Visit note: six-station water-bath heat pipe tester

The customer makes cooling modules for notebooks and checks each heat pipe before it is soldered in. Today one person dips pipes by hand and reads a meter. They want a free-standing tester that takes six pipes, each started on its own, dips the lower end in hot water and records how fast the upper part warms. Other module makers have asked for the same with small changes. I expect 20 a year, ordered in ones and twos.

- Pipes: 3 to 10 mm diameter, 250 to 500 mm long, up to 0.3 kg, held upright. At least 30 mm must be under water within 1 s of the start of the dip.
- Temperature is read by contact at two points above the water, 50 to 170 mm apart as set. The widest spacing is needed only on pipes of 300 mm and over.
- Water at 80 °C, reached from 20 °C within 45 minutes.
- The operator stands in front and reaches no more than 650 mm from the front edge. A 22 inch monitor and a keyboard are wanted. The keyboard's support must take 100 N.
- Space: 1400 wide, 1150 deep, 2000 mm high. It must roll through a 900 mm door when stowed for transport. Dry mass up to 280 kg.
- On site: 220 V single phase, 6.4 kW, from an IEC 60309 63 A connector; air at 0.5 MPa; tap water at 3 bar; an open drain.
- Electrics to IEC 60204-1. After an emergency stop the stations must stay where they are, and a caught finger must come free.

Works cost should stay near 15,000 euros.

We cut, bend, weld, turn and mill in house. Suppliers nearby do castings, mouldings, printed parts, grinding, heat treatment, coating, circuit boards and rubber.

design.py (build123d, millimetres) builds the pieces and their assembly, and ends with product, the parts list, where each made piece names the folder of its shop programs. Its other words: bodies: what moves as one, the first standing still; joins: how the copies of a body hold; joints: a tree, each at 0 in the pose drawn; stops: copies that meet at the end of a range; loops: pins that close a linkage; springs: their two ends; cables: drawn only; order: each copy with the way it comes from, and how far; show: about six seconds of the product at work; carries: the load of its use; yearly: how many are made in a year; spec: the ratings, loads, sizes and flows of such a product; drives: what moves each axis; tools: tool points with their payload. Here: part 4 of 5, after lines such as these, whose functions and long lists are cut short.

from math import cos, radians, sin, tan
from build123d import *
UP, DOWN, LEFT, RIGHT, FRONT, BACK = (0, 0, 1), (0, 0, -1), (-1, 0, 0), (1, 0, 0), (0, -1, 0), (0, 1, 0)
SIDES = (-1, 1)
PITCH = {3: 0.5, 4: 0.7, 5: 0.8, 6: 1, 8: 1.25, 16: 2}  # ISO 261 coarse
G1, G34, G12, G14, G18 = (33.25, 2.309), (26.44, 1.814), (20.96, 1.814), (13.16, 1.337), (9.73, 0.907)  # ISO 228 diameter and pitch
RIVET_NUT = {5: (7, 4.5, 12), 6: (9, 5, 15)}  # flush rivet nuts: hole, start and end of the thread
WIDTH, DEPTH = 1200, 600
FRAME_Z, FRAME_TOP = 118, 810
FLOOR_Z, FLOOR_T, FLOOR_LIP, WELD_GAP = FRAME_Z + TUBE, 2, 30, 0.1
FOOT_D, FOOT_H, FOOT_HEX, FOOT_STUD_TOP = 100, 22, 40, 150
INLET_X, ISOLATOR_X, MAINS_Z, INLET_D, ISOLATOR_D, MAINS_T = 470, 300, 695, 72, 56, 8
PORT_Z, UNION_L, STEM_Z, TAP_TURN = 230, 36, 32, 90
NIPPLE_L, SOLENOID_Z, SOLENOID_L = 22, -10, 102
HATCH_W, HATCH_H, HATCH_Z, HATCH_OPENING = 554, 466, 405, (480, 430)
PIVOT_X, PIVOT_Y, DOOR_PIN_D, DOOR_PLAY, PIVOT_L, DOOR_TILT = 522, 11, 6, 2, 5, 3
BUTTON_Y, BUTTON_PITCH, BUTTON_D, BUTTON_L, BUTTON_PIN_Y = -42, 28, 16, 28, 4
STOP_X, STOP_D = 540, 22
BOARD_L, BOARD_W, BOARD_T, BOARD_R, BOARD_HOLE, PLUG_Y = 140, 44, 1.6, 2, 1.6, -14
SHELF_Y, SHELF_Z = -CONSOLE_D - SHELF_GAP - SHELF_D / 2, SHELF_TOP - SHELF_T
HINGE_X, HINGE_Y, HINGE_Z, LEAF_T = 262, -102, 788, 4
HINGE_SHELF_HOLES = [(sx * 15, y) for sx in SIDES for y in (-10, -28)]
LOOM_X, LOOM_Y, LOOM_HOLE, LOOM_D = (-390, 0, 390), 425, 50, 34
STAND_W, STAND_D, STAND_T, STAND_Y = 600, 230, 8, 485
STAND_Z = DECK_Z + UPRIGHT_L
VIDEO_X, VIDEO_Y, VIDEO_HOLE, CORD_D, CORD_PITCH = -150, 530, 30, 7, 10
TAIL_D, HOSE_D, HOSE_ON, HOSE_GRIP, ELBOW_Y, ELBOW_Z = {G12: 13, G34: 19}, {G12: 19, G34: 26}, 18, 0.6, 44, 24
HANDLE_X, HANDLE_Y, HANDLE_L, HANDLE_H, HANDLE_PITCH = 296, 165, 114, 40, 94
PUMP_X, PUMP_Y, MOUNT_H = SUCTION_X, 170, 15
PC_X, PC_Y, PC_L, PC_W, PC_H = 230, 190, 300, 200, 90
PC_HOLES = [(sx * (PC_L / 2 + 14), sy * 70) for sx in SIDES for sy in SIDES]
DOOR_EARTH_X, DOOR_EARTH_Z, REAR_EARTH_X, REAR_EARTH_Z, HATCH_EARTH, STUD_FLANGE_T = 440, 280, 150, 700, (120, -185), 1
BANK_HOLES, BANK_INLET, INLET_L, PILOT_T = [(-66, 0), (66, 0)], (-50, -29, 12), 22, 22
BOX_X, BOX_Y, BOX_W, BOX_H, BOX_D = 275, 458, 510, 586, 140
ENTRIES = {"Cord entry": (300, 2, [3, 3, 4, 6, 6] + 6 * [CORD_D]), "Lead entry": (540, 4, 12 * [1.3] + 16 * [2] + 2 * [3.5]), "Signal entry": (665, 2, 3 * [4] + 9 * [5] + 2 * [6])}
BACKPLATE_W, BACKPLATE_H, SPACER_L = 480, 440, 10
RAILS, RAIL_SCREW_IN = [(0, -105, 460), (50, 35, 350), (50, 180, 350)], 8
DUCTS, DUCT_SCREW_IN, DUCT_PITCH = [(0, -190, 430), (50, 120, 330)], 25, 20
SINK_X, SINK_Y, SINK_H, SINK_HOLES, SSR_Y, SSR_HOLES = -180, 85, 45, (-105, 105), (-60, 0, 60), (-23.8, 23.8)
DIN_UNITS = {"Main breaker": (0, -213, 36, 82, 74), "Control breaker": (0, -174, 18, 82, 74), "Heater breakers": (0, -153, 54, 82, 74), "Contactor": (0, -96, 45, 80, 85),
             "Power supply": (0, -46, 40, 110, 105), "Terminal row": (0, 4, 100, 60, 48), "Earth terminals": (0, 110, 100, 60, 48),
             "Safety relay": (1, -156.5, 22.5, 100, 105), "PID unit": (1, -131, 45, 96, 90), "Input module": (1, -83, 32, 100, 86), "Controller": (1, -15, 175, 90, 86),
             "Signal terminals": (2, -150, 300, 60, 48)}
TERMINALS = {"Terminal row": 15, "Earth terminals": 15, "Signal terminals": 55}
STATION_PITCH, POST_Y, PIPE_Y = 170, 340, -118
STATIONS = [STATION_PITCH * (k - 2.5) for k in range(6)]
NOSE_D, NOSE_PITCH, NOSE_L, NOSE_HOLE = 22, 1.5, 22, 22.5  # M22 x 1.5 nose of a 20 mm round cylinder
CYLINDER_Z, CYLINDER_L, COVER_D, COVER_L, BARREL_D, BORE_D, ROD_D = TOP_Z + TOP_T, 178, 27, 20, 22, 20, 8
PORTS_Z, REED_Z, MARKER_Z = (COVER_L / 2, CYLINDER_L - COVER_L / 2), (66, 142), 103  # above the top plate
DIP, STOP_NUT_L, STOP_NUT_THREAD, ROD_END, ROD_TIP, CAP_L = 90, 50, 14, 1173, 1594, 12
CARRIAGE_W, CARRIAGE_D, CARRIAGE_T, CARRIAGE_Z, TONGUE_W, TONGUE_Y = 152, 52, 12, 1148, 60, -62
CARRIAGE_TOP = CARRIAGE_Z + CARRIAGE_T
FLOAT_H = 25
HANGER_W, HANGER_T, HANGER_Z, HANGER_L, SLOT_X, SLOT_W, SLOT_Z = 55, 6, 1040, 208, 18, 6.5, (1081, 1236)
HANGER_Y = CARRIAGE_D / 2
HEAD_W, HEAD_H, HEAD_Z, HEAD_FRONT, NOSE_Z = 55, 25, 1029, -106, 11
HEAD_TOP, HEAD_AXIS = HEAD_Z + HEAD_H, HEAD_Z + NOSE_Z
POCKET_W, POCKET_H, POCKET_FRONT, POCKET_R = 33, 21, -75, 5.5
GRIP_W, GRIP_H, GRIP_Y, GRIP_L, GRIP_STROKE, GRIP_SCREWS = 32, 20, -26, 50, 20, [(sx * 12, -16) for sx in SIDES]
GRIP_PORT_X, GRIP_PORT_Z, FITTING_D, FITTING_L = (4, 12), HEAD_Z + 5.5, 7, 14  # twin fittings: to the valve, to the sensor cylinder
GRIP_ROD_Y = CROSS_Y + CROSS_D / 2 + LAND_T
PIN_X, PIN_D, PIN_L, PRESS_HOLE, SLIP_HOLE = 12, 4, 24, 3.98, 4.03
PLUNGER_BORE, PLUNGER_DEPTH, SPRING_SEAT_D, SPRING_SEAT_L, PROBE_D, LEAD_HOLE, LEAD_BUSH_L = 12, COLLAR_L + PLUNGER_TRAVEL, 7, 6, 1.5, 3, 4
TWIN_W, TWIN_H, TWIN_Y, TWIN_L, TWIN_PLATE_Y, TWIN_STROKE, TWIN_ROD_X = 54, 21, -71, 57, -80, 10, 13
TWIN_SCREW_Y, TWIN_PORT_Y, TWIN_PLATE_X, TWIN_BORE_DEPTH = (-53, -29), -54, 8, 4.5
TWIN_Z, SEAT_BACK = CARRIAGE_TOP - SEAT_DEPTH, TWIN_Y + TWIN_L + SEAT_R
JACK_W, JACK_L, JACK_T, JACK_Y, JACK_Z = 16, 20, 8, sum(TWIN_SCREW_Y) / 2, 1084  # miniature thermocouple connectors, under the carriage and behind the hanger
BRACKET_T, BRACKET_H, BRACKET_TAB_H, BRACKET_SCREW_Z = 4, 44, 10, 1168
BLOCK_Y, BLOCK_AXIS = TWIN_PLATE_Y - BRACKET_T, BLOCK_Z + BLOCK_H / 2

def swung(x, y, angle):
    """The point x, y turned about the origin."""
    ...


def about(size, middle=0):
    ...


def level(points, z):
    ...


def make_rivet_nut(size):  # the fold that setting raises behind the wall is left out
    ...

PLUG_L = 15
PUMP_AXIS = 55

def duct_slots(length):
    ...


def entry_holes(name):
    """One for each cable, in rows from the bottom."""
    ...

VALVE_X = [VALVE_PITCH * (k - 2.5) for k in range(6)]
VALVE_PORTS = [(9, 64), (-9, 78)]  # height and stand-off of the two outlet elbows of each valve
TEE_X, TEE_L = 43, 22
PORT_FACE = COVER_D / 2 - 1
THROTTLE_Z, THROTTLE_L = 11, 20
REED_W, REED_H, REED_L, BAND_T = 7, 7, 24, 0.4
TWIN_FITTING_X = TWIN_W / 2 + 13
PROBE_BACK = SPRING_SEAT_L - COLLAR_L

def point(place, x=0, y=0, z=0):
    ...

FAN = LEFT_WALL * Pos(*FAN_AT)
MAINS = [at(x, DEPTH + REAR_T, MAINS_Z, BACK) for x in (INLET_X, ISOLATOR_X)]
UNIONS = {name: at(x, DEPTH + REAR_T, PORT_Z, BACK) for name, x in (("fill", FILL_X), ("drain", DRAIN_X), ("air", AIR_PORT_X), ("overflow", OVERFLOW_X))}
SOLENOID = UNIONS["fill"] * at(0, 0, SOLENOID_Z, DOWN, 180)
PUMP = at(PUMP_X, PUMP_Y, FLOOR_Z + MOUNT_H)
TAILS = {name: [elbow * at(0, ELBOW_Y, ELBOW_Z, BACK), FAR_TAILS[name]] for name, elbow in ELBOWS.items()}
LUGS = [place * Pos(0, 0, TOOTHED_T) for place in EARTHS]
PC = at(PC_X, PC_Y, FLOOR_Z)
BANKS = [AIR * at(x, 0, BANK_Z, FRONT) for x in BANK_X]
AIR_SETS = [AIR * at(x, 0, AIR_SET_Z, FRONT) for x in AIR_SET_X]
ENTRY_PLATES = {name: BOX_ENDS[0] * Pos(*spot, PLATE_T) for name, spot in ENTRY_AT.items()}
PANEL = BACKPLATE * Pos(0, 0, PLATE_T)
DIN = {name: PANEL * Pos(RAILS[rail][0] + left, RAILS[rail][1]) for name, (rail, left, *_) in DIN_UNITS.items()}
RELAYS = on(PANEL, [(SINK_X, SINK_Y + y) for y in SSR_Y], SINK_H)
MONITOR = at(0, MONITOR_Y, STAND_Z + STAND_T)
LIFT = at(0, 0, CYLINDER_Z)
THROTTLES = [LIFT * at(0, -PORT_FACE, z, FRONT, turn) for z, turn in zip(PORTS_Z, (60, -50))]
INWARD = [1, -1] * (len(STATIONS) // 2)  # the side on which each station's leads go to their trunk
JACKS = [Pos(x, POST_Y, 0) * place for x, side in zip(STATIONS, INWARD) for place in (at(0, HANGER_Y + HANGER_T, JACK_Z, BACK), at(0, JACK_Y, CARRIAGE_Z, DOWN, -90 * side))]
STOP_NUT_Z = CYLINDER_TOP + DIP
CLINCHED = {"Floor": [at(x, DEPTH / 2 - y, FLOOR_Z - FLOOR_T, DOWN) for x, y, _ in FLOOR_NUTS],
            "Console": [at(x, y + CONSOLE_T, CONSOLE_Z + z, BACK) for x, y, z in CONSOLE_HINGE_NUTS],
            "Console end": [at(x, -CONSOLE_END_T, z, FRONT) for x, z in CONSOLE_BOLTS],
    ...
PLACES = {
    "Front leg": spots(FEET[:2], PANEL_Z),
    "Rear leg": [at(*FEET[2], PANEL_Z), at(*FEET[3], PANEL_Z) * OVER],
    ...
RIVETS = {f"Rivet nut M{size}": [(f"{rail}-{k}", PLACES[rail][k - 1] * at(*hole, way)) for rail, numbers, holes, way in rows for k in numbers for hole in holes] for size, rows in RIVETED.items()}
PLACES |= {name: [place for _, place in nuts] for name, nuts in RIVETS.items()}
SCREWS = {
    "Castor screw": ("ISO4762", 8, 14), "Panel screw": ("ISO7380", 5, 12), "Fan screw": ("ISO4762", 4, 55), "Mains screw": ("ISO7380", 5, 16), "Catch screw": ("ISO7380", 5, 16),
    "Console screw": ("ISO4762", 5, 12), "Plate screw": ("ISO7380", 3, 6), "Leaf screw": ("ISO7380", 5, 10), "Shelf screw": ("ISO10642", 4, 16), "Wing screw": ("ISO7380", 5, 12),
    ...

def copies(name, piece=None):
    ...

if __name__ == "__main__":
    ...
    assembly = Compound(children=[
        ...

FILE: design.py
        *copies("Rivet nut M5", make_rivet_nut(5)),  # Rivet nut M5
        *copies("Rivet nut M6", make_rivet_nut(6)),  # Rivet nut M6
    ])


# ---------------------------------------------------------------- wiring and piping
# Supply rails
#   220 V, 29 A of 50 A: inlet - isolator - main breaker with leakage trip, in 10 mm2 cores, all inside the splash box; neutral to the terminal row.
#   Earth: the inlet's core and the wires of frame, deck, tank, rear panel, hatch, doors, 24 V supply and six cords have an earth terminal each, 15 in all.
#   220 V heaters, 3 x 9.1 A: main breaker - contactor - a 16 A breaker each - a solid-state relay each - terminal row - heater, in 3 x 1.5 mm2 cords.
#   220 V auxiliaries, 1.3 A of 6 A: main breaker - control breaker - terminal row - computer, monitor, 24 V supply.
#   The pump takes the control breaker's line through the contactor's third pole, so that it stops with the heaters when the water is low.
#   24 V, 3.8 A of 5 A: rail supply - signal terminals - controller, input modules, PID unit, safety relay, lamps, fan. It has rails and a duct of its own.
#   24 V switched, 1.8 A of these: safety relay - the controller's valve outputs (both banks, fill solenoid), dump valve and contactor coil.
#   Air, 0.5 MPa: bulkhead - venting shut-off valve and filter-regulator - soft-start dump valve - tee - lift bank; tee - clamp regulator - clamp bank.
#   Water: fill valve - double check, 4 l/min flow regulator and fill solenoid - tank - pump - return tube; tank - drain valve;
#   standpipe - overflow, 18 l/min, which has no valve; drip tray - hose through the floor.
# Drives and sensors
#   Lift cylinder n: valve n of the lift bank (two coils, centre open to exhaust), two 6 mm tubes; its two reed switches go to controller inputs.
#   Its pilot check block holds the carriage where it is without power or air, and is let down for service by its two bleed buttons.
#   Clamp and sensor cylinder n: valve n of the clamp bank (two coils), two 4 mm tubes and two jumpers on the carriage.
#   Valve coils, 0.1 A each, and fill solenoid, 0.3 A: transistor outputs of the controller, through one cable a bank and one to the solenoid.
#   Twelve pipe thermocouples, each through its plug and socket, and the bath's: the two input modules. Pt100: the PID unit, which drives the three relays.
#   Button boards and selector: a cable each to the signal terminals, and on to the controller. Fan: signal terminals. Pump: terminal row.
#   Stop button: both contacts to the safety relay, which cuts the switched 24 V. No coil can then be fired, heaters, pump and filling stop,
#   the carriages stay where they are, and the dump valve vents both banks, so that jaws and sensor slides go slack. The selector resets it.
#   Float switch, thermostat and the PID unit's alarm contact lie in series in the contactor's coil line.
#   Level switch, 4 mm under the overflow: a controller input. The controller tops the bath up to it, and starts no test while it reads low.
#   Blue control wires and grey leads have two cores or more, and are drawn as one
CABINET = "cabinet"
TUBING, CORD, SIGNAL, WRAP = "#141414 plastic", "black rubber", "#4a4c50 plastic", "#101010 plastic"
COUPLE, AIR_LINE, EARTH, LIVE, NEUTRAL, CONTROL = "#b06a1c plastic", "#1f6fd0 plastic", "#7fb52a plastic", "#6b3a1e plastic", "#2b5fb0 plastic", "#20307a plastic"


def cable(d, finish, *runs, radius=0):
    """A cable along runs of (body, corner, corner, ...), with its corners rounded."""
    bodies = [run[0] for run in runs for _ in run[1:]]
    corners = [Vector(p) for run in runs for p in run[1:]]
    ways = [(b - a).normalized() for a, b in zip(corners, corners[1:])]
    spans = [(b - a).length for a, b in zip(corners, corners[1:])]
    wants = [0, *(max(radius, 4 * d) * tan(radians(a.get_angle(b)) / 2) for a, b in zip(ways, ways[1:])), 0]
    room = [min(1, (span - 1) / max(a + b, 1e-6)) for span, a, b in zip(spans, wants, wants[1:])]
    through = [(bodies[0], corners[0], ways[0])]
    for k in range(1, len(corners) - 1):
        cut = wants[k] * min(room[k - 1], room[k])
        through += [(bodies[k], corners[k] - ways[k - 1] * cut, ways[k - 1]), (bodies[k], corners[k] + ways[k] * cut, ways[k])][:1 + (cut > 0.3)]
    through.append((bodies[-1], corners[-1], ways[-1]))
    return {"d": d, "finish": finish, "through": [[body, [round(v, 2) for v in p], [round(v, 3) for v in way]] for body, p, way in through]}


def fixed(d, finish, *corners):
    return cable(d, finish, (CABINET, *corners))


def shifted(points, by):
    return [Vector(p) + Vector(by) for p in points]


def ring(k, count, r):
    return swung(r, 0, 360 * k / count)


def top_of(name, along, depth=50):
    return point(DIN[name], along, DIN_UNITS[name][3] / 2, depth)


ENTRY_X, GAP_X, DRIP = -75, -8, 14  # the lanes behind and beside the valve plate, and how far a cable sags before it enters


def into_box(entry, k, lead, end, last=None):
    """On from the corners of lead, through the k-th hole of an entry plate, and to end; last: the corner before it."""
    mouth, lane = point(ENTRY_PLATES[entry], *entry_holes(entry)[k]), Vector(lead[-1]).Z
    foot = mouth.Z - DRIP * (lane > mouth.Z)
    return [*lead, (ENTRY_X, mouth.Y, lane), (ENTRY_X, mouth.Y, foot), mouth - (25, 0, 0), (end.X, mouth.Y, mouth.Z), *[last] * (last is not None), end]


def lead_to(k, lead, end):
    """A sensor's lead, to the top of a unit on the control rail."""
    return into_box("Lead entry", k, lead, end, end + (0, 0, 16))


def across(start, z):
    """Down from start, and across at height z to the lane of the entry plates."""
    return [(start.X, start.Y, z), (ENTRY_X, start.Y, z)]


def terminal(name, k, upper=True):
    """The k-th terminal of a row, on its upper or lower shoulder."""
    return point(DIN[name], DIN_UNITS[name][2] * (k + 0.5) / TERMINALS[name], 25 if upper else -25, 30)


def over(start, z, finish):
    """Down from start, across at height z, and down to the corners of finish."""
    return [(start.X, start.Y, z), (finish[0].X, finish[0].Y, z), *finish]


# The wrap of each lift cylinder, which ties the thin leads to the stiffer tubes: x from the station's middle, y from its posts, z
# It bows to the rear, with slack for the highest setting
WRAPS = [[(58, -22, 1325), (108, 20, 1275), (125, 140, 1200), (112, 150, 1090)], [(42, -22, 1342), (72, 10, 1300), (52, 120, 1200), (-62, 140, 1130)],
         [(36, -22, 1335), (62, 52, 1250), (84, 180, 1160), (80, 180, 1090)], [(28, -22, 1342), (48, 20, 1305), (22, 130, 1235), (-70, 160, 1150)],
         [(62, -22, 1340), (82, 10, 1290), (72, 160, 1200), (68, 170, 1100)], [(50, -22, 1345), (40, 25, 1290), (-20, 150, 1205), (-62, 165, 1120)]]
# The bend in each head's slack loop, likewise but with x towards its trunk, and the coil of spare switch lead behind the first station
ARCHES = [(8, 150, 1028), *4 * [(45, 150, 1078)], (-10, 150, 1000)]
SPARE = [(x, 62 + 5 * turn + dy, z - 9 * turn) for turn in range(2) for x, dy, z in ((30, -18, 1268), (-62, -18, 1256), (-62, 18, 1248), (30, 22, 1258), (100, 18, 1274), (100, -14, 1264))]
TRUNK_X, TRUNK_Z, TRUNK_KNEE = (-348, 0, 368), 1000, 900
FITTING_Y = GRIP_Y + GRIP_L + FITTING_L
cables = []
for n, x in enumerate(STATIONS, 1):
    here, pair, side = Pos(x, POST_Y, 0), (n - 1) // 2, INWARD[n - 1]
    top, carriage, head = f"top {n}", f"carriage {n}", f"head {n}"
    local = lambda *points: [point(here, *p) for p in points]
    wrap = local(*WRAPS[n - 1])
    trunk = [Vector(TRUNK_X[pair], LOOM_Y, TRUNK_Z), Vector(LOOM_X[pair], LOOM_Y, TRUNK_KNEE)]
    seat = lambda k: Vector(*ring(k + 4 * (side > 0), 8, 6 + 7 * (k % 2)))
    cables.append(cable(18, WRAP, (top, *wrap[:2]), (CABINET, *wrap[2:], trunk[0] - (side * 7, 0, 0), trunk[0] * 0.7 + trunk[1] * 0.3), radius=90))
    arch_x, arch_y, arch_z = ARCHES[n - 1]
    arch, join = point(here, side * arch_x, arch_y, arch_z), Vector(TRUNK_X[pair] - side * 6, POST_Y + arch_y + 26, arch_z)
    cables.append(cable(10, WRAP, (head, point(here, 0, FITTING_Y + 20, GRIP_PORT_Z) * 0.7 + arch * 0.3, arch), (CABINET, join, trunk[0])))
    for k, (y, z) in enumerate(VALVE_PORTS):
        # Lift tubes and reed switch leads
        outlet = [point(here * THROTTLES[k], THROTTLE_L + reach, 0, THROTTLE_Z) for reach in (0, 36 - 14 * k)]
        port = point(BANKS[0], VALVE_X[n - 1], y + 16, z + PILOT_T)
        down = shifted(trunk, seat(k))
        cables.append(cable(6, TUBING, (top, *outlet, wrap[0] * 0.8 + wrap[1] * 0.2, wrap[1]), (CABINET, *wrap[2:], *down, *over(down[1], 700 - 8 * n, [port])), radius=40))
        reed = point(here * LIFT, 0, -BARREL_D / 2 - REED_H / 2, REED_Z[k] + (0.5 - k) * REED_L)
        down = shifted(trunk, seat(k + 2))
        entry = lead_to(10 + 2 * n + k, across(down[1], 640 - 4 * n), top_of("Controller", 175 - 5 * (2 * n + k)))
        spare = shifted(local(*SPARE), (0, 0, -17 * k)) if n == 1 else []
        cables.append(cable(2, SIGNAL, (top, reed, reed + (0, 0, 6 - 12 * k), reed + (16, -9, 9 - 18 * k), wrap[0] * 0.9 + wrap[1] * 0.1, wrap[1], *spare),
                            (CABINET, *wrap[2:], *down, *entry), radius=16))
        # Clamp tubes, and the jumpers to the sensor cylinder with a bow of slack for the hanger's slots
        sx = SIDES[1 - k]
        feed, jumper = ([(sx * px, FITTING_Y + reach, GRIP_PORT_Z) for reach in (0, 20)] for px in GRIP_PORT_X)
        port = point(BANKS[1], VALVE_X[n - 1], y + 16, z)
        down = shifted(trunk, seat(k) * -0.6)
        loop = shifted([arch, join], (0, 0, 4 * k - 2))
        cables.append(cable(4, TUBING, (head, *local(*feed), loop[0]),
                            (CABINET, loop[1], *down, *over(down[1], 760 - 6 * n, [port])), radius=40))
        fitting = [(sx * reach, TWIN_PORT_Y, TWIN_Z + TWIN_H / 2) for reach in (79, TWIN_FITTING_X)]
        cables.append(cable(4, TUBING, (head, *local(*jumper)), (carriage, *local((sx * 12, 150, 1105), (sx * 20, 56, 1180), (sx * 79, 44, 1180), *fitting))))
    # Thermocouple leads to their plugs, with slack for plunger and slide, and extension leads on from the sockets
    jacks, jack_y, jack_z = JACKS[2 * n - 2:2 * n], HANGER_Y + HANGER_T + JACK_T / 2, CARRIAGE_Z - JACK_T / 2
    tails = [(f"head plunger {n}", (0, HEAD_FRONT - PROBE_BACK, HEAD_AXIS),
              [(0, POCKET_FRONT - 1, HEAD_AXIS), (0, POCKET_FRONT + 4, HEAD_AXIS), (0, POCKET_FRONT + 4, 1016), (-side * 12, -50, 1002), (0, 46, 1008), (0, 46, 1036), (0, jack_y, 1044)],
              [(0, jack_y, JACK_Z + 26), (side * 20, 56, JACK_Z + 26)]),
             (f"upper plunger {n}", (0, BLOCK_Y - PLUNGER_DEPTH - PROBE_BACK, BLOCK_AXIS), [(0, -68, BLOCK_AXIS), (0, -64, 1128), (-side * 44, -58, 1128), (-side * 44, JACK_Y, jack_z)],
              [(side * 36, JACK_Y, jack_z), (side * 36, -10, 1116), (side * 36, 50, 1116)])]
    for k, (tip, bead, lead, extension) in enumerate(tails):
        plug_end, socket_end = (point(jacks[k], 0, y, JACK_T / 2) for y in (-1.5 * JACK_L, JACK_L / 2))
        down = shifted(trunk, seat(k + 2) * -0.6)
        entry = lead_to(2 * n + k - 2, across(down[1], 610 - 3 * n), top_of("Input module", 4 * n + 33 * k))
        loop = shifted([arch, join], (0, 6 * k - 3, 0))
        cables.append(cable(1.3, COUPLE, (tip, *local(bead)), ((head, carriage)[k], *local(*lead), plug_end), radius=14))
        cables.append(cable(1.3, COUPLE, ((head, carriage)[k], socket_end, *local(*extension), loop[0]), (CABINET, loop[1], *down, *entry), radius=14))
cables += [fixed(LOOM_D, WRAP, (top_x, LOOM_Y, TRUNK_Z + 45), (top_x, LOOM_Y, TRUNK_Z - 20), (x, LOOM_Y, TRUNK_KNEE), (x, LOOM_Y, FRAME_TOP - 20)) for top_x, x in zip(TRUNK_X, LOOM_X)]

# Mains, inside the box: live and neutral go down its right end
WALL_X, FAR_X = BOX_X - BOX_W / 2 + 20, BOX_X + BOX_W / 2 - 18
for k, finish in enumerate((LIVE, NEUTRAL)):
    start, end = point(MAINS[0], 0, 14 - 28 * k, -30), point(MAINS[1], -ISOLATOR_D / 2 + 3, 12 - 24 * k, -42)
    cables.append(fixed(6, finish, start, start + (0, -30, 0), (start.X - 60, start.Y - 30, start.Z), (end.X + 50, end.Y, end.Z), end))
    start, end = point(MAINS[1], 0, 8 - 16 * k, -55), top_of("Main breaker", 27 - 18 * k, 48)
    y = end.Y - 4 + 8 * k
    cables.append(fixed(6, finish, start, (start.X, y, start.Z), (FAR_X, y, start.Z), (FAR_X, y, 400), (end.X, end.Y, 366), end))

# Earths: those of inlet, rear panel and hatch stay in the box; the hatch's has slack to lay it aside
barrels, start = [point(lug, 24, 0, 4) for lug in LUGS], point(MAINS[0], 20, 0, -30)
for k, (d, lead) in enumerate([(6, [start, (start.X, 530, start.Z), (start.X, 530, 640), (WALL_X, 530, 640), (WALL_X, 530, 390)]),
                               (6, [barrels[4], barrels[4] - (0, 0, 36), (WALL_X, 540, 610), (WALL_X, 540, 390)]),
                               (3, [barrels[5], (WALL_X, barrels[5].Y, barrels[5].Z), (WALL_X, 570, 190), (230, 570, 190), (230, 540, 260)])]):
    end = terminal("Earth terminals", 14 - k, k < 2)
    cables.append(fixed(d, EARTH, *lead, end + (0, 36, 0), end))
ON_FLOOR = FLOOR_Z + 7
for k, (sx, hand, start) in enumerate(zip(SIDES, ("left", "right"), barrels[2:])):
    lead = [(sx * PIVOT_X, 66, 195), *level([(sx * DOOR_EARTH_X, 66), (GAP_X + 3 * sx, 66), (GAP_X + 3 * sx, 520)], ON_FLOOR)]
    cables.append(cable(3, EARTH, (f"{hand} door", start, start + (sx * 24, 0, 0), start + (sx * 40, 22, -20)),
                        (CABINET, *into_box("Cord entry", k, lead, terminal("Earth terminals", 11 - k, False)))))
tank, frame, deck = barrels[6], barrels[0], barrels[1]
for k, (d, lead) in enumerate([(4, [tank, *level([(tank.X, tank.Y), (-542, tank.Y), (-542, 385)], tank.Z - 16), *level([(-542, 385), (GAP_X, 385), (GAP_X, 520)], ON_FLOOR + 4)]),
                               (6, [frame, frame + (0, 25, 0), (GAP_X, 440, 190), (GAP_X, 520, 190)]),
                               (6, [deck, (deck.X, 500, deck.Z), (deck.X, 500, 735)])], 2):
    cables.append(fixed(d, EARTH, *into_box("Cord entry", k, lead, terminal("Earth terminals", 11 - k, False))))

# Bath sensors
for k, (name, length, dx, d, end) in enumerate([("Float switch", 20, -2, 2, top_of("Safety relay", 18)), ("Thermostat", 32, 5, 2, top_of("Safety relay", 11)),
                                                ("Level switch", 20, -2, 2, top_of("Controller", 100)), ("Level switch", 20, 2, 2, top_of("Controller", 94)),
                                                ("Bath Pt100", 32, 0, 3.5, top_of("PID unit", 28)), ("Bath thermocouple", 32, 0, 3.5, top_of("Input module", 30))], 24):
    start = point(PLACES[name][0], z=length) + (dx, 0, 0)
    cables.append(fixed(d, SIGNAL, *lead_to(k, [start, (start.X, 400, start.Z), (ENTRY_X, 400, min(start.Z, 745))], end)))
start, end = point(PLACES["Float switch"][0], z=20) + (2, 0, 0), point(PLACES["Thermostat"][0], z=32) + (-5, 0, 0)
cables.append(fixed(2, SIGNAL, start, (start.X, 385, start.Z), (end.X, 385, end.Z), end))
start, end = (point(module, 16, 37, 68) for module in PLACES["Input module"])
cables.append(fixed(3, CONTROL, start, start + (0, 16, 0), end + (0, 16, 0), end))  # supply and bus

# Cords of pump, computer, monitor and heaters, and the monitor's video cord
PC_BACK = [point(PC, x, PC_W / 2, 50) for x in (-120, -70, -20)]
leads = []
for sy, y in zip(SIDES, about(CORD_PITCH, VIDEO_Y)):
    z, start = STAND_Z + STAND_T + 36, point(MONITOR, -6 * sy, 44, 260)
    leads.append([start, (start.X, y, start.Z), (start.X, y, z), (VIDEO_X, y, z), (VIDEO_X, y, 585)])
cables.append(fixed(CORD_D, CORD, *leads[0], (VIDEO_X, 372, 585), (PC_BACK[1].X, 372, 585), (PC_BACK[1].X, 372, PC_BACK[1].Z), PC_BACK[1]))
pump = point(PUMP, 20, -30, PUMP_AXIS + 45)
runs = [[pump, (-150, pump.Y, pump.Z), (-150, pump.Y, 200), (GAP_X, 330, 200), (GAP_X, 520, 200)],
        [PC_BACK[0], *level([(PC_BACK[0].X, 345), (GAP_X, 345), (GAP_X, 520)], PC_BACK[0].Z)], leads[1]]
for k, heater in enumerate(PLACES["Heater"]):
    start, y = point(heater, 0, 22.5, 30), 385 + 9 * k
    runs.append([start, *level([(start.X, start.Y), (start.X, y), (ENTRY_X, y)], 655 + 9 * k)])
for k, run in enumerate(runs):
    cables.append(fixed(CORD_D, CORD, *into_box("Cord entry", 5 + k, run, terminal("Terminal row", 14 - 2 * k, k > 0))))

# 24 V: fan, dump valve, fill solenoid, console, computer link and valve banks
fan, dump, fill = point(FAN, 0, -60, -20), point(AIR_SETS[1], 8, 55, 45), point(SOLENOID, 0, 55, 37)
runs = [(4, [fan, *level([(fan.X, fan.Y), (-500, fan.Y), (-430, 330), (GAP_X, 330), (GAP_X, 520)], 190)]), (4, [dump, (dump.X, dump.Y, 590)]), (4, [fill, (fill.X, fill.Y, 596)])]
starts = [point(board, 0, PLUG_Y, BOARD_T) for board in PLACES["Button board"]] + [Vector(-STOP_X, BUTTON_Y, FRAME_TOP - BUTTON_L - 3), point(PLACES["Stop contacts"][0], z=-44)]
for k, start in enumerate(starts):
    x, lane = max(-470, min(470, start.X + 45 * SIDES[start.X > 0])), 392 - 5 * (k % 4)
    # A board's cable hangs in a loop, so that its plate lifts out
    behind = level([(start.X, start.Y), (x, start.Y)], 696 if k < len(STATIONS) else 738) + [(x, start.Y, 738)] * (k < len(STATIONS))
    runs.append((5, [start, *behind, (x, 60, 738), (x, 60, lane), (GAP_X, 60 + 6 * k, lane), (GAP_X, 372, lane), (GAP_X, 372, 598 - k)]))
for k, (d, run) in enumerate(runs):
    cables.append(fixed(d, SIGNAL, *into_box("Signal entry", k, run, terminal("Signal terminals", 54 - 3 * k))))
coils = [point(bank, 40, 74, 38 + stack) for bank, stack in zip(BANKS, (PILOT_T, 0))]
for k, (d, run) in enumerate([(5, [PC_BACK[2], (PC_BACK[2].X, 372, PC_BACK[2].Z), (PC_BACK[2].X, 372, 595), (ENTRY_X, 372, 595)]), *[(6, [coil, (coil.X, coil.Y, 605)]) for coil in coils]], len(runs)):
    end = top_of("Controller", 14 * k - 110, 58)
    cables.append(fixed(d, SIGNAL, *into_box("Signal entry", k, run, end, end + (0, 0, 30))))


def slot(name, k):
    """The k-th slot of the duct at a rail unit: its terminal and the corner in the duct."""
    rail, left, width, height, _ = DIN_UNITS[name]
    (middle, y, _), (duct_x, duct_y, length) = RAILS[rail], DUCTS[rail > 0]
    x = [duct_x + s for s in duct_slots(length) if 2 < duct_x + s - middle - left < width - 2][k]
    return (x, y + SIDES[duct_y > y] * height / 2), (x, duct_y)

LINKS = [(6, LIVE, ("Main breaker", 1), ("Contactor", 0)), (6, LIVE, ("Contactor", 1), ("Heater breakers", 1)), (6, NEUTRAL, ("Main breaker", 0), ("Terminal row", 0)),
         (3, LIVE, ("Main breaker", 1), ("Control breaker", 0)), (3, LIVE, ("Control breaker", 0), ("Terminal row", 1)), (6, CORD, ("Terminal row", 2), ("Power supply", 1)),
         (3, LIVE, ("Control breaker", 0), ("Contactor", 0)), (3, LIVE, ("Contactor", 1), ("Terminal row", 3)), (3, EARTH, ("Power supply", 0), ("Earth terminals", 0)),
         *[(6, SIGNAL, ("Signal terminals", k), ("Controller", k)) for k in (2, 3, 4)], (4, CONTROL, ("Controller", 0), ("Input module", 0)), (4, CONTROL, ("Controller", 1), ("PID unit", 1)),
         (5, CONTROL, ("Signal terminals", 1), ("Safety relay", 0)), (3, CONTROL, ("PID unit", 0), ("Safety relay", 0)), (4, CONTROL, ("Safety relay", 0), ("Controller", 5))]
for k, (d, finish, a, b) in enumerate(LINKS):
    cables.append(fixed(d, finish, *[point(PANEL, *p, 16 + 6 * (k % 4)) for p in slot(*a) + slot(*b)[::-1]]))
# Between the power and control rails: 24 V from the supply, the contactor's coil, and the three relays
BETWEEN_Z, RELAY_LANE = HATCH_Z - 32, BOX_X - SINK_X - 58
start, end = top_of("Power supply", 20, 25), point(DIN["Signal terminals"], DIN_UNITS["Signal terminals"][2], 0, 25)
cables.append(fixed(4, CONTROL, start, (start.X, start.Y, BETWEEN_Z), (end.X - 22, end.Y, BETWEEN_Z), end - (22, 0, 0), end))
start, end = point(DIN["Safety relay"], 11, -DIN_UNITS["Safety relay"][3] / 2, 40), top_of("Contactor", 26, 40)
cables.append(fixed(3, CONTROL, start, (start.X, start.Y, BETWEEN_Z), (end.X, end.Y, BETWEEN_Z), end))
for k, relay in enumerate(RELAYS):
    for finish, start, z, dy in ((LIVE, top_of("Heater breakers", 9 + 18 * k), BETWEEN_Z, 12), (LIVE, top_of("Terminal row", 4 + 7 * k, 20), BETWEEN_Z, 4), (CONTROL, top_of("PID unit", 12, 58), HATCH_Z + 105, -8)):
        end = point(relay, 29, dy, 13)
        corners = [(start.X, start.Y, z), (RELAY_LANE, start.Y, z)][:1 if dy == 12 else 2] + [(RELAY_LANE, end.Y, z + 26)] * (finish == LIVE)
        cables.append(fixed(3, finish, start, *corners, (RELAY_LANE, end.Y, end.Z), end))

# Air
inlet, branch, onward = point(AIR_SETS[0], -84, 0, 30), point(AIR_SETS[1], TEE_X, TEE_L, 30), point(AIR_SETS[2], 36, 0, 30)
start, feeds, lane = point(UNIONS["air"], z=-UNION_L), [point(fitting, z=INLET_L) for fitting in PLACES["Bank inlet"]], inlet.Z + 70
cables += [fixed(8, AIR_LINE, start, (start.X, 530, start.Z), (start.X, 530, inlet.Z), (inlet.X - 34, 530, inlet.Z), inlet - (34, 0, 0), inlet),
           fixed(8, AIR_LINE, point(AIR_SETS[1], TEE_X + TEE_L, 0, 30), point(AIR_SETS[2], -36, 0, 30)),
           fixed(8, AIR_LINE, branch, *over(branch, lane, feeds[:1])),
           fixed(8, AIR_LINE, onward, onward + (30, 0, 0), *over(onward + (30, 0, 0), lane, feeds[1:]))]


# ---------------------------------------------------------------- pieces
GREY, BLUE, BLACK, STEEL, ALLOY, ZINC = "#d4d4d2 paint", "#0562d2 paint", "black plastic", "stainless steel", "aluminium", "zinc steel"
S235, DC01, DX51, SS304, AL6061 = "mild steel S235", "steel DC01", "galvanised steel DX51D", "stainless steel 304", "aluminium 6061-T6"

WOOLS = ("Floor wool", "Front wool", "Rear wool", "Left wool", "Right wool")
MADE = {
    (S235, GREY): ["Front leg", "Rear leg", "Door rail", "Top front rail", "Top rear rail", "Low rear rail", "Side rail", "Corner plate", "Wing pad"],
    (DC01, GREY): ["Floor", "Console", "Console end", "Button plate", "Splash box", "Left box end", "Right box end"],
    (DC01, BLUE): ["Left panel", "Right panel", "Rear panel", "Rear hatch", "Door"],
    (DX51, ZINC): ["Jacket", "Jacket front", "Valve plate", "Backplate"],
    (SS304, STEEL): ["Tank shell", "Tank front", "Left tank end", "Right tank end", "Tank flange", "Heater boss", "Socket", "Overflow socket",
                     "Standpipe", "Return tube", "Heater cover", "Drip tray", "Tray dam", "Tray spout"],
    ("hardened shaft steel", "chrome"): ["Post"],
    (SS304, "#f0f0ee paint"): ["Lid", "Lid rib"],
    ("stainless steel 420", "blackened steel"): ["Lever"],
    (SS304, STEEL + " wire"): ["Plunger spring"],
    (AL6061, ALLOY): ["Deck", "Monitor shelf", "Base plate", "Top plate", "Nut cover", "Carriage", "Hanger", "Clamp body", "Face plate", "Crosshead", "Sensor bracket"],
    ("aluminium 6063-T6", ALLOY): ["Upright", "Head angle"],
    ("aluminium 5052-H32", ALLOY): ["Data plate"],
    ("phenolic laminate", "#cdd22c plastic"): ["Jaw"],
    ("phenolic laminate", "#1c1614 plastic"): ["Plunger", "Coned plunger"],
    (AL6061, "black aluminium"): ["Keeper"],
    ("acetal (POM)", "#f2f2f0 plastic"): ["Sensor block"],
    ("PVC", "#e8e8e6 plastic"): ["Keyboard shelf"],
    ("felt", "#c9b56a felt"): list(WOOLS),
    ("silicone", "#b5452f rubber"): ["Tank gasket"],
    ("rubber EPDM", "black rubber"): ["Lid seal"],
    ("foam", "black rubber"): ["Rim seal"],
    ("FR4", "#1f6b3a plastic"): ["Button board"],
}


def male(d, pitch, start, end):
    return {"male": True, "d": d, "pitch": pitch, "from": list(start), "to": list(end)}


def female(d, pitch, start, end):
    return {**male(d, pitch, start, end), "male": False}


def axial(kind, thread, z0, z1):
    return kind(*thread, (0, 0, z0), (0, 0, z1))


def tapped(size, starts, way, depth):
    return [female(size, PITCH[size], p, [a + depth * b for a, b in zip(p, way)]) for p in starts]


def bought(what, finish, material, grams, *threads, **more):
    return {"bought": what, "finish": finish, "material": material, "grams": grams, **({"threads": list(threads)} if threads else {}), **more}


M4, M5, M6, M8, M16 = [(d, PITCH[d]) for d in (4, 5, 6, 8, 16)]
NOSE, BEZEL, STOP_BEZEL = (NOSE_D, NOSE_PITCH), (BUTTON_D, 1), (STOP_D, 1)
IN_SOCKET = axial(male, G12, 0, -PLUG_L)
ON_BEZEL = axial(male, BEZEL, 0, -BUTTON_L)
FOOT, CASTOR = "levelling foot M16, pad 100", "swivel castor 75, plate 92 x 80, 150 kg"
HINGE, WING = "cranked butt hinge 50", "swing-out drop-leaf bracket 150 with ball detent"
STOP = "latching mushroom head 22 mm, twist to release"
LIFT_BANK = "manifold G1/4 with six 5/3 solenoid valves, centre open to exhaust, 24 V 2.5 W, on double pilot check blocks with bleed buttons, push-in elbows and silencers"
CLAMP_BANK = "manifold G1/4 with six 5/2 solenoid valves, two coils at one end, 24 V 2.5 W, push-in elbows and exhaust throttles"
TAP = "bulkhead ball valve G1/2 with wing handle, 13 mm tails, PTFE seats"
FILL_TAP = "bulkhead ball valve G1/2 with wing handle, 13 mm tail and male end, PTFE seats"
JACK = "miniature thermocouple plug and socket, type T, keyed, with screw terminals"
LIFT_UNIT = "double-acting air cylinder, bore 20, stroke 100, through rod 8, adjustable stroke, magnetic piston, 0.5 MPa"
CLAMP_UNIT = "flat double-acting air cylinder, bore 16, stroke 20, 0.5 MPa"
TWIN_UNIT = "twin-rod guided air cylinder, bore 16, stroke 10, 0.5 MPa"
BANK_PORT = female(*G14, BANK_INLET, Vector(BANK_INLET) + (0, 11, 0))
ROD_NOSE = GRIP_ROD_Y - GRIP_Y

BOUGHT = {
    "Foot pad": bought(FOOT, BLACK, "PA6-GF30", 150),
    "Foot stud": bought(FOOT, ZINC, S235, 250, axial(male, M16, FOOT_HEX, FOOT_STUD_TOP)),
    "Foot nut": {"bought": "ISO4032 M16"},
    "Foot lock nut": {"bought": "ISO4035 M16"},
    "Clinch nut": {"bought": "CLINCH M5"},
    "Plate nut": {"bought": "CLINCH M3"},
    **{f"Rivet nut M{size}": bought(f"flush rivet nut M{size}, knurled", ZINC, "cold-heading steel C10C", size - 3, axial(female, (size, PITCH[size]), -start, -end)) for size, (_, start, end) in RIVET_NUT.items()},
    "Castor fork": bought(CASTOR, ZINC, S235, 550),
    "Castor wheel": bought(CASTOR, BLACK, "PA6", 130),
    "Fan": bought("axial fan 120 x 38, 24 V 6 W", BLACK, "PBT-GF30", 260),
    "Fan filter": bought("fan guard 120 with filter mat", BLACK, "ABS", 50),
    "Fan guard": bought("finger guard 120", BLACK, "ABS", 20),
    "Fan nut": {"bought": "ISO10511 M4"},
    "Mains inlet": bought("panel inlet IEC 60309 2P+E 230 V 63 A, with terminal shroud", "#1f4fa8 plastic", "PA6", 550),
    "Isolator": bought("lockable rotary main switch, 2 pole 230 V 63 A, with terminal shroud", "#c0281e plastic", "PA6", 320),
    "Ball valve": bought(TAP, STEEL, SS304, 220, axial(male, G12, 0, -14)),
    "Valve ball": bought(TAP, "#c0281e paint", SS304, 45),
    "Fill valve": bought(FILL_TAP, STEEL, SS304, 225, axial(male, G12, 0, -NIPPLE_L)),
    "Fill ball": bought(FILL_TAP, "#c0281e paint", SS304, 45),
    "Fill solenoid": bought("water inlet solenoid valve G1/2, normally shut, 24 V 7 W, with 4 l/min flow regulator and double check valve EN 1717, 13 mm tail", "brass", "brass CW617N", 380,
                            axial(female, G12, 0, NIPPLE_L + SOLENOID_Z)),
    "Overflow bulkhead": bought("bulkhead hose union G3/4, 19 mm tails", STEEL, SS304, 130, axial(male, G34, 0, -14)),
    "Overflow nut": bought("back nut G3/4", STEEL, SS304, 17, axial(female, G34, 0, 6)),
    "Air bulkhead": bought("bulkhead air coupling G1/2, 8 mm push-in", "brass", "brass C360", 80, axial(male, G12, 0, -14)),
    "Bulkhead nut": bought("back nut G1/2", STEEL, SS304, 15, axial(female, G12, 0, 6)),
    "Door pull": bought("snap-in flush pull 108 x 43", BLACK, "ABS", 14),
    "Door pivot": bought("screw-in pivot pin 6 x 5, M6, with collar, hexagon socket and thread lock", STEEL, SS304, 4, axial(male, M6, 0, -11)),
    "Door bush": bought("flanged nylon bush 6 x 9 x 10", "white plastic", "PA6", 0.7),
    "Door pin": bought("headed pin ISO 2341 A 6 x 20", STEEL, SS304, 6),
    "Console washer": bought("thick washer DIN 7349 5.3 x 15 x 2", STEEL, SS304, 2.4),
    "Blind plug": bought("snap-in blanking plug 50", "#d4d4d2 plastic", "PA6", 5),
    "Door catch": bought("magnetic door catch 20 N", BLACK, "ABS", 25),
    "Pass lamp": bought("pilot lamp 16 mm, rectangular, green LED 24 V 15 mA, board pins", "#12503c plastic", "PC", 9, ON_BEZEL),
    "Fail lamp": bought("pilot lamp 16 mm, rectangular, red LED 24 V 15 mA, board pins", "#5e2034 plastic", "PC", 9, ON_BEZEL),
    "Start button": bought("push button 16 mm, green, 1 NO 24 V 1 A, board pins", "#123f34 plastic", "PC", 8, ON_BEZEL),
    "Release button": bought("push button 16 mm, black, 1 NO 24 V 1 A, board pins", "#2c2226 plastic", "PC", 8, ON_BEZEL),
    "Abort button": bought("push button 16 mm, red, 1 NO 24 V 1 A, board pins", "#b02446 plastic", "PC", 8, ON_BEZEL),
    "Selector switch": bought("selector switch 16 mm, off-on-reset, 24 V 1 A", BLACK, "PC", 12, ON_BEZEL),
    "Button nut": bought("ring nut M16 x 1", BLACK, "PA6", 1, axial(female, BEZEL, 0, 4)),
    "Stop collar": bought(STOP, "chrome", "zinc", 40, axial(male, STOP_BEZEL, 0, -22)),
    "Stop mushroom": bought(STOP, "#dc2848 plastic", "PC", 15),
    "Stop contacts": bought("emergency stop switch block, 2 NC 24 V 3 A, with ring nut", BLACK, "PA6", 35, axial(female, STOP_BEZEL, 0, -21)),
    "Hinge leaf": bought(HINGE, STEEL, SS304, 60),
    "Hinge flap": bought(HINGE, STEEL, SS304, 45, *tapped(4, level(HINGE_SHELF_HOLES, SHELF_Z - HINGE_Z), DOWN, LEAF_T)),
    "Wing base": bought(WING, ZINC, "zinc", 140),
    "Wing": bought(WING, "black paint", "aluminium A380", 170),
    "Loom bush": bought("rubber cable grommet 50", "black rubber", "rubber EPDM", 12),
    "Cord bush": bought("split sealing grommet 30 for two 7 mm cords", "black rubber", "rubber EPDM", 7),
    "Monitor": bought("22 inch LCD monitor on its foot, 230 V 25 W", "#0b0d0c plastic", "ABS", 4200),
    "Heater": bought("screw-plug immersion heater G1, 220 V 2000 W, stainless sheath", STEEL, SS304, 650, axial(male, G1, 0, -PLUG_L)),
    "Float switch": bought("low-water float switch G1/2, 24 V", STEEL, SS304, 70, IN_SOCKET),
    "Level switch": bought("working-level float switch G1/2, 24 V", STEEL, SS304, 70, IN_SOCKET),
    "Thermostat": bought("over-temperature cut-out thermostat G1/2, 95 C, manual reset", STEEL, SS304, 130, IN_SOCKET),
    "Bath Pt100": bought("Pt100 class A temperature sensor G1/2", STEEL, SS304, 90, IN_SOCKET),
    "Bath thermocouple": bought("type T thermocouple sensor G1/2", STEEL, SS304, 70, IN_SOCKET),
    "Hose elbow": bought("swivel hose elbow G1/2, 13 mm tail", STEEL, SS304, 85, IN_SOCKET),
    "Overflow elbow": bought("swivel hose elbow G3/4, 19 mm tail", STEEL, SS304, 150, axial(male, G34, 0, -PLUG_L)),
    **{name: bought(f"bonded seal {size}, stainless ring with EPDM lip", STEEL, SS304, grams) for name, size, grams in (("Heater seal", "G1", 8), ("Overflow seal", "G3/4", 6), ("Socket seal", "G1/2", 4))},
    "Stop washer": {"bought": "ISO7089 M6", "finish": STEEL},
    **{f"{name.title()} hose": bought(f"hot-water hose {TAIL_D[size]} x {HOSE_D[size]}, 110 C, cut to length", "#8c2f22 rubber", "rubber EPDM", grams)
       for name, size, grams in (("fill", G12, 110), ("return", G12, 240), ("drain", G12, 100), ("suction", G12, 80), ("tray", G12, 55), ("overflow", G34, 160))},
    "Hose clip": bought("worm-drive hose clip 12 to 22", STEEL, SS304, 10),
    "Overflow clip": bought("worm-drive hose clip 20 to 32", STEEL, SS304, 12),
    "Lid handle": bought("bridge handle 94, M6 inserts", BLACK, "PA6-GF30", 40, *tapped(6, [(x, 0, 0) for x in about(HANDLE_PITCH)], UP, 12)),
    "Lid pin": bought("stainless weld pin ISO 13918 UT 5 x 20", STEEL, SS304, 3),
    "Pump mount": bought("rubber mount 20 x 15, M5 male and female", "black rubber", "rubber NR", 12, axial(male, M5, 0, -8), axial(female, M5, MOUNT_H, MOUNT_H - 6)),
    "Pump": bought("magnetic-drive hot-water circulation pump 230 V 45 W, 25 l/min, 110 C", "#3a3d42 paint", "aluminium A380", 2600),
    "Computer": bought("fanless industrial computer 230 V 60 W", "#34373c paint", "aluminium 6063-T6", 4500),
    "Earth lug": bought("earth ring terminal M5, 10 mm2", "brass", "copper", 4),
    "Toothed washer": bought("toothed lock washer DIN 6798 A5.3, stainless A2", STEEL, SS304, 0.3),
    "Earth stud": bought("stainless weld stud ISO 13918 M5 x 12", STEEL, SS304, 2, axial(male, M5, STUD_FLANGE_T, 12)),
    "Earth nut": {"bought": "ISO4032 M5", "finish": STEEL},
    "Lift bank": bought(LIFT_BANK, ALLOY, AL6061, 1300, BANK_PORT),
    "Lift coils": bought(LIFT_BANK, BLACK, "PA6", 380),
    "Clamp bank": bought(CLAMP_BANK, ALLOY, AL6061, 950, BANK_PORT),
    "Clamp coils": bought(CLAMP_BANK, BLACK, "PA6", 380),
    "Bank inlet": bought("push-in fitting G1/4 with seal, 8 mm", "chrome", "brass C360", 20, axial(male, G14, 0, -9)),
    "Filter regulator": bought("lockable venting shut-off valve and filter-regulator G1/4 with gauge, 0.5 MPa", "#e4e2da paint", "aluminium A380", 490),
    "Dump valve": bought("soft-start and dump solenoid valve G1/4, 3/2, vents without power, 24 V 3 W, with silencer and outlet tee", "#e4e2da paint", "aluminium A380", 360),
    "Clamp regulator": bought("pressure regulator G1/4 with gauge and reverse flow, 0.1 to 0.5 MPa", "#e4e2da paint", "aluminium A380", 240),
    **{name: bought(f"snap-in membrane entry plate size 16, IP65, grommets with strain relief for {len(sizes)} cables", "#8d9196 rubber", "TPE", 40) for name, (_, _, sizes) in ENTRIES.items()},
    "Spacer": bought("hexagon spacer M5 x 10, male and female", ZINC, "free-cutting steel 11SMnPb30", 4, axial(male, M5, 0, -6), axial(female, M5, SPACER_L, SPACER_L - 7)),
    "Power rail": bought("mounting rail EN 60715 35 x 7.5, 460 long", ZINC, DX51, 150),
    "DIN rail": bought("mounting rail EN 60715 35 x 7.5, 350 long", ZINC, DX51, 115),
    "Mains duct": bought("slotted wiring duct 40 x 40, 430 long", "#8d9196 plastic", "PVC", 120),
    "Wire duct": bought("slotted wiring duct 40 x 40, 330 long", "#8d9196 plastic", "PVC", 90),
    "Heat sink": bought("heat sink for three solid-state relays, 0.8 K/W", ALLOY, "aluminium 6063-T6", 1100, *tapped(4, [(x, y, SINK_H) for y in SSR_Y for x in SSR_HOLES], DOWN, 9)),
    "Heater relay": bought("solid-state relay 230 V 25 A, 24 V input", BLACK, "PBT-GF30", 90),
    "Controller": bought("programmable controller 24 V, 40 inputs, 40 transistor outputs 0.5 A in separately fed groups, RS-485", "#55595f plastic", "PC-ABS V0", 650),
    "Input module": bought("isolated eight-channel thermocouple input module 24 V, RS-485", "#2f7fb5 plastic", "PC-ABS V0", 160),
    "PID unit": bought("PID temperature controller 24 V, Pt100 input, relay-drive output, alarm contact", "#26282b plastic", "PC-ABS V0", 200),
    "Safety relay": bought("two-channel safety relay 24 V with reset", "#e6c318 plastic", "PA6 V0", 190),
    "Terminal row": bought("rail terminal blocks 230 V, one of 10 mm2 57 A and fourteen of 2.5 mm2 24 A, with end stops", "#9a9d9f plastic", "PA6 V0", 160),
    "Earth terminals": bought("rail earth terminal blocks, four of 10 mm2, one of 4 mm2 and ten of 2.5 mm2", "#7fb52a plastic", "PA6 V0", 220),
    "Signal terminals": bought("55 rail terminal blocks 24 V, 2.5 mm2, 5.2 wide, with end stops", "#9a9d9f plastic", "PA6 V0", 430),
    "Power supply": bought("rail power supply 230 V to 24 V 5 A", ALLOY, "aluminium 5052-H32", 600),
    "Contactor": bought("three-pole contactor 230 V 40 A, coil 24 V with suppressor", "#e2e2de plastic", "PA6 V0", 420),
    "Heater breakers": bought("three miniature circuit breakers 230 V 16 A with busbar", "#ededea plastic", "PA6 V0", 360),
    "Control breaker": bought("miniature circuit breaker 230 V 6 A", "#ededea plastic", "PA6 V0", 120),
    "Main breaker": bought("circuit breaker 230 V 50 A with 30 mA earth-leakage trip", "#ededea plastic", "PA6 V0", 260),
    "Lift cylinder": bought(LIFT_UNIT, STEEL, SS304, 190, axial(male, NOSE, 0, -NOSE_L), axial(male, NOSE, CYLINDER_L, CYLINDER_L + NOSE_L), *[female(*G18, (0, -PORT_FACE, z), (0, 7 - PORT_FACE, z)) for z in PORTS_Z]),
    "Piston rod": bought(LIFT_UNIT, "chrome", SS304, 175, axial(male, M8, ROD_END - CYLINDER_Z, ROD_END - CYLINDER_Z + 20), axial(male, M8, ROD_TIP - CYLINDER_Z, STOP_NUT_Z - CYLINDER_Z - 1)),
    "Nose nut": bought("cylinder nose nut M22 x 1.5", ZINC, S235, 16, axial(female, NOSE, 0, 6)),
    "Throttle": bought("meter-out flow control elbow G1/8 with seal, 6 mm push-in", "#3c3e42 plastic", "brass C360", 22, axial(male, G18, 0, -6)),
    "Reed switch": bought("cylinder reed switch 24 V 50 mA, with keyed plug-in lead", BLACK, "PA6", 2),
    "Switch band": bought("stainless band clip for a reed switch, 22", STEEL, SS304, 2, flexible=True),
    "Lead clip": bought("snap-on lead clip 22", "#cdd83c plastic", "PA6", 2, flexible=True),
    "Stop nut": bought("stroke adjusting nut M8 with bumper", ALLOY, AL6061, 36, axial(female, M8, STOP_NUT_L - STOP_NUT_THREAD, STOP_NUT_L)),
    "Lock nut": {"bought": "ISO4035 M8"},
    "Rod cap": bought("thread protection cap 8, 12 long", "#4a48b4 rubber", "TPE", 0.6),
    "Floating joint": bought("floating joint M8", "blackened steel", "steel C45", 48, axial(male, M8, 0, -10), axial(female, M8, FLOAT_H, ROD_END - CARRIAGE_TOP - 1)),
    "Linear bush": bought("flanged linear bushing 16 x 28 x 37, polymer lined", "#8c8e90 paint", AL6061, 55),
    "Hanger washer": {"bought": "ISO7089 M5"},
    "Thermocouple": bought("type T thermocouple sensor, bead in a 1.5 mm sleeve", "copper", "copper", 0.15),
    "Lead bush": bought("nylon cable bush 3 x 4", "white plastic", "PA6", 0.02),
    "Couple socket": bought(JACK, "#6b3a1e plastic", "PA6-GF30", 4),
    "Couple plug": bought(JACK, "#6b3a1e plastic", "PA6-GF30", 4),
    "Head buffer": bought("rubber buffer 10 x 8, M4 stud", "black rubber", "rubber NR", 2, axial(male, M4, 0, -6)),
    "Clamp cylinder": bought(CLAMP_UNIT, ALLOY, AL6061, 75, *tapped(4, [(x, y - GRIP_Y, GRIP_H / 2) for x, y in GRIP_SCREWS], DOWN, 9)),
    "Clamp rod": bought(CLAMP_UNIT, "chrome", SS304, 20, *tapped(4, [(0, ROD_NOSE, 0)], BACK, 12)),
    "Crosshead screw": bought("stainless shoulder screw 5 x 8, M4, with thread lock", STEEL, SS304, 3.5, axial(male, M4, 0, -7)),
    "Cam pin": bought("hardened stainless dowel pin ISO 8734 4 x 24", STEEL, "stainless steel 420", 2.3),
    "Head dowel": bought("hardened stainless dowel pin ISO 8734 4 x 12", STEEL, "stainless steel 420", 1.2),
    "Lever pivot": bought("shoulder screw 5 x 3.2, M4, with thread lock", "blackened steel", "alloy steel 42CrMo4", 3, axial(male, M4, 0, -7)),
    "Sensor cylinder": bought(TWIN_UNIT, ALLOY, AL6061, 150),
    "Sensor slide": bought(TWIN_UNIT, ALLOY, AL6061, 65, *tapped(4, [(sx * TWIN_PLATE_X, TWIN_PLATE_Y, BRACKET_SCREW_Z - TWIN_Z) for sx in SIDES], BACK, 7)),
}
# Medium thread lock goes on the screws of pump, tank, posts, crossheads, keepers, jaws and sensor blocks
BLACK_SCREWS = ("Wing screw", "Head screw", "Bracket screw")

pieces = {name: {"folder": name.lower().replace(" ", "_"), "material": material, "finish": finish.removesuffix(" wire")} for (material, finish), names in MADE.items() for name in names}
pieces |= BOUGHT
pieces |= {name: {"bought": f"{standard} M{size}x{length}", "finish": "blackened steel" if name in BLACK_SCREWS else STEEL} for name, (standard, size, length) in SCREWS.items()}


# ---------------------------------------------------------------- order of assembly
def some(name, *numbers):
    return [f"{name}-{n}" for n in numbers or range(1, len(PLACES[name]) + 1)]


def of(n, name, *numbers):
    """Copies of a piece at station n, counted from 1."""
    count = len(PLACES[name]) // len(STATIONS)
    return [f"{name}-{(n - 1) * count + k}" for k in numbers or range(1, count + 1)]


def put(what, way=None, travel=40):
    return {"put": what, **({"from": list(way), "travel": travel} if way else {})}


def thread(what, *moves):
    return {"put": what, "path": [list(move) for move in moves]}


def screw_in(what, travel=None):
    """Steps for copies that go in along their own axis, one for each direction."""
    steps = {}
    for copy in what:
        name, _, number = copy.rpartition("-")
        way = tuple(round(v, 6) + 0.0 for v in Plane(PLACES[name][int(number) - 1]).z_dir)
        steps.setdefault(way, put([], way, travel or SCREWS[name][2] + 2))["put"].append(copy)
    return list(steps.values())


def group(name, steps, way=None, travel=40):
    return [{"group": name, "steps": steps}, put(["@" + name], way, travel)]


def clinched(name):
    """The self-clinching nuts of one sheet."""
    return [f"Clinch nut-{k}" for k, place in enumerate(PLACES["Clinch nut"], 1) if any(place is own for own in CLINCHED[name])]


def with_nuts(name):
    return [put(some(name)), *screw_in(clinched(name), 5)]


def rivet_steps():
    """The rivet nuts, one step for each way in; those that look up or down come in through the nearest side of the frame."""
    steps = {}
    for name, nuts in RIVETS.items():
        for nut, (rail, place) in zip(some(name), nuts):
            way, (x, y, _) = Plane(place).z_dir, place.position
            side = (RIGHT if x > 0 else LEFT) if rail.startswith("Side") else (BACK if y > DEPTH / 2 else FRONT)
            moves = tuple(tuple(round(v) for v in move) for move in (way * 18, Vector(side) * 60))
            steps.setdefault(moves, thread([], *moves))["put"].append(nut)
    return list(steps.values())


def earthed(k):
    """Lug k on its toothed washer: the first two take a screw, the others sit on a stud."""
    stack = [some("Toothed washer", k), some("Earth lug", k)]
    stack = stack + [some("Earth screw", k)] if k <= len(PLACES["Earth screw"]) else [some("Earth stud", k - 2), *stack, some("Earth nut", k - 2)]
    return [step for what in stack for step in screw_in(what, 14)]


def station_steps(n):
    own = lambda name, *numbers: of(n, name, *numbers)
    probe = lambda name, k, way: group(f"plunger {n}.{k}", [put(own(name)), put(own("Thermocouple", k), FRONT, 16)], way, 24)
    jack = lambda k, way: [put(own("Couple socket", k) + own("Couple plug", k), way, 10), *screw_in(own("Socket screw", k))]
    lever = lambda k: group(f"lever {n}.{k}", [put(own("Lever", k)), put(own("Jaw", k), UP, 10), *screw_in(own("Jaw screw", 2 * k - 1, 2 * k))], DOWN, 30)
    crosshead = group(f"crosshead {n}", [put(own("Crosshead")), put(own("Cam pin"), DOWN, PIN_L)], FRONT, 10)
    drive = group(f"clamp drive {n}", [put(own("Clamp cylinder") + own("Clamp rod")), *crosshead, *screw_in(own("Crosshead screw"), 20)], BACK, 80)
    head = [put(own("Clamp body")), put(own("Head dowel"), BACK, 10), put(own("Lead bush", 1), BACK, 110), *drive, *screw_in(own("Cylinder screw")),
            put(own("Plunger spring", 1), FRONT, 16), *probe("Coned plunger", 1, FRONT), put(own("Face plate"), FRONT, 14), *screw_in(own("Face screw")), *lever(1), *lever(2), *screw_in(own("Lever pivot"), 14),
            put(own("Keeper"), DOWN, 10), *screw_in(own("Keeper screw")), *screw_in(own("Head buffer"), 10), put(own("Head angle"), UP, 10), *screw_in(own("Angle screw")),
            put(own("Hanger"), BACK, 10), *screw_in(own("Head screw")), *jack(1, BACK)]
    sensor = [put(own("Sensor block")), *probe("Plunger", 2, BACK), put(own("Plunger spring", 2), BACK, 14),
              *group(f"bracket {n}", [put(own("Sensor bracket")), put(own("Lead bush", 2), BACK, 6)], BACK, 10), *screw_in(own("Block screw"))]
    carriage = [put(own("Carriage")), put(own("Linear bush"), UP), *screw_in(own("Bush screw")), *screw_in(own("Floating joint"), 14), *jack(2, DOWN),
                put(own("Sensor cylinder") + own("Sensor slide"), UP, 10), *screw_in(own("Slide screw")), *group(f"sensor {n}", sensor, FRONT, 10), *screw_in(own("Bracket screw")),
                *group(f"clamp head {n}", head, BACK, 10), *screw_in(own("Hanger washer"), 5), *screw_in(own("Hanger screw"))]
    top = [put(own("Top plate")), put(own("Lift cylinder") + own("Piston rod"), UP, 70), *screw_in(own("Nose nut"), 55), put(own("Nut cover"), UP, 185), put(own("Lock nut", 1), DOWN, 20),
           put(own("Stop nut"), UP, 80), put(own("Lock nut", 2), UP, 30), put(own("Rod cap"), UP, 25), *screw_in(own("Throttle"), 10), put(own("Reed switch") + own("Lead clip"), FRONT, 25),
           {"put": own("Switch band"), "in_place": "opened"}]
    station = [put(own("Base plate")), put(own("Post"), UP, 10), *screw_in(own("Post screw")), *group(f"carriage {n}", carriage, UP, 290),
               *group(f"top {n}", top, UP, 120), *screw_in(own("Pinch screw"))]
    return [*group(f"station {n}", station, UP, 10), *screw_in(own("Base screw"))]


NUMBERS = range(1, len(STATIONS) + 1)
frame = [put(some("Front leg", 1)), put(some("Door rail") + some("Top front rail"), RIGHT), put(some("Front leg", 2), RIGHT), put(some("Side rail"), BACK),
         put(some("Rear leg"), BACK), put(some("Low rear rail") + some("Top rear rail"), BACK, 60), *group("floor", with_nuts("Floor"), DOWN, 60), put(some("Corner plate"), DOWN),
         *rivet_steps(),
         *[step for k in range(1, 5) for step in group(f"foot {k}", [put(some("Foot pad", k) + some("Foot stud", k)),
                                                                     put(some("Foot nut", k), UP, 115), put(some("Foot lock nut", k), UP, 60)], DOWN, 50)],
         *[put(some("Castor fork", k) + some("Castor wheel", k), DOWN, 10) for k in range(1, 5)], *screw_in(some("Castor screw"))]
tank = [put(some("Tank shell")), *screw_in(some("Socket") + some("Overflow socket"), 10), put(some("Standpipe"), UP, 20), put(some("Return tube"), FRONT, 10), put(some("Tank front"), FRONT, 10),
        *group("left end", [put(some("Left tank end")), put(some("Heater boss", 1), LEFT, 10)], LEFT, 10),
        *group("right end", [put(some("Right tank end")), put(some("Heater boss", 2, 3), RIGHT, 10)], RIGHT, 10), put(some("Tank flange"), UP, 10)]
deck = [put(some("Deck")), put(some("Tank gasket") + some("Stop washer"), DOWN, 10), *group("tank", tank, DOWN, 10), *screw_in(some("Tank screw")), *earthed(7),
        *[step for name in WOOLS for step in screw_in(some(name), 30)], put(some("Heater cover"), UP, 280),
        put(some("Jacket"), DOWN, 290), put(some("Jacket front"), FRONT, 40), *screw_in(some("Jacket screw")), *screw_in(some("Socket seal") + some("Overflow seal"), 10),
        *screw_in(sum((some(name) for name in ("Float switch", "Level switch", "Thermostat", "Bath Pt100", "Bath thermocouple", "Hose elbow", "Overflow elbow")), []), 80),
        put(some("Upright"), UP, 10), *screw_in(some("Upright screw")), put(some("Loom bush") + some("Cord bush", 1), UP, 20), *earthed(2)]
box = [put(some("Splash box")), put(some("Left box end"), LEFT, 10), put(some("Right box end"), RIGHT, 10), *screw_in(clinched("Splash box"), 5),
       put([f"{name}-1" for name in ENTRIES], LEFT, 10)]
DIN_RAILS = some("Power rail") + some("DIN rail")
backplate = [*with_nuts("Backplate"), put(DIN_RAILS + some("Mains duct") + some("Wire duct") + some("Heat sink"), BACK, 10), *screw_in(some("Rail screw")),
             put(some("Heater relay"), BACK, 10), *screw_in(some("Relay screw")), put(sum((some(name) for name in DIN_UNITS), []), BACK, 10)]
air = [*with_nuts("Valve plate"),
       *[step for k, kind in enumerate(("Lift", "Clamp"), 1) for step in group(f"bank {k}", [put(some(f"{kind} bank") + some(f"{kind} coils")), *screw_in(some("Bank inlet", k), 12)], FRONT, 10)],
       *screw_in(some("Bank screw")), put(some("Filter regulator") + some("Clamp regulator"), FRONT, 10), put(some("Dump valve"), FRONT, 80),
       *screw_in(some("Regulator screw"))]
BUTTON_KINDS = ("Pass lamp", "Fail lamp", "Start button", "Release button", "Abort button")


def button_steps(n):
    """A station's plate, built on the bench; its ring nuts are tightened once the board is soldered on."""
    nuts = some("Button nut", *range(n, len(BUTTON_KINDS) * len(STATIONS) + 1, len(STATIONS)))
    steps = [put(some("Button plate", n)), put([f"{name}-{n}" for name in BUTTON_KINDS], UP, 35), put(nuts, DOWN, 35), put(some("Button board", n), DOWN, 6)]
    return group(f"buttons {n}", steps, UP, 50)


console = [*with_nuts("Console"), thread(some("Plate nut"), (0, 0, -10), (0, 80, 0)), put(some("Wing pad"), BACK, 90),
           *[step for k in (1, 2) for step in group(f"console end {k}", [put(some("Console end", k)), *screw_in(clinched("Console end")[2 * k - 2:2 * k], 5)], BACK, 90)],
           put(some("Selector switch"), UP, 35), put(some("Button nut")[-1:], DOWN, 130),
           put(some("Stop collar") + some("Stop mushroom"), UP, 25), put(some("Stop contacts"), DOWN, 130), put(some("Blind plug"), DOWN, 10),
           put(some("Data plate"), FRONT, 10), *[put(some("Wing base", k) + some("Wing", k), FRONT, 10) for k in (1, 2)], *screw_in(some("Wing screw")),
           *[put(some("Hinge leaf", k) + some("Hinge flap", k), FRONT, 10) for k in (1, 2)], *screw_in(some("Leaf screw"))]
lid = [put(some("Lid")), put(some("Lid rib") + some("Lid pin"), DOWN, 10), put(some("Lid handle"), UP, 10), *screw_in(some("Handle screw"))]
left_panel = [put(some("Left panel")), put(some("Fan"), RIGHT, 10), put(some("Fan filter"), LEFT, 10), put(some("Fan guard"), RIGHT, 10), *screw_in(some("Fan screw")), *screw_in(some("Fan nut"), 10)]
TAP_UNITS = [some("Fill ball") + some("Fill valve"), some("Valve ball") + some("Ball valve")]
rear_panel = [*with_nuts("Rear panel"), *earthed(5), put(some("Rim seal"), FRONT, 10), put(some("Mains inlet") + some("Isolator") + some("Overflow bulkhead") + some("Air bulkhead"), BACK, 60),
              *[put(unit, BACK, 40) for unit in TAP_UNITS], *screw_in(some("Mains screw")), *screw_in(some("Bulkhead nut") + some("Overflow nut"), 40), *screw_in(some("Fill solenoid"), 20)]
HOSES, HOSE_CLIPS, TRAY_CLIP = [f"{name.title()} hose-1" for name in TAILS], some("Hose clip")[:-1] + some("Overflow clip"), some("Hose clip")[-1:]
TAILED = some("Fill solenoid") + some("Pump") + some("Ball valve") + some("Pump") + some("Overflow bulkhead")
floor_screws = some("Floor screw")[len(PC_HOLES):]
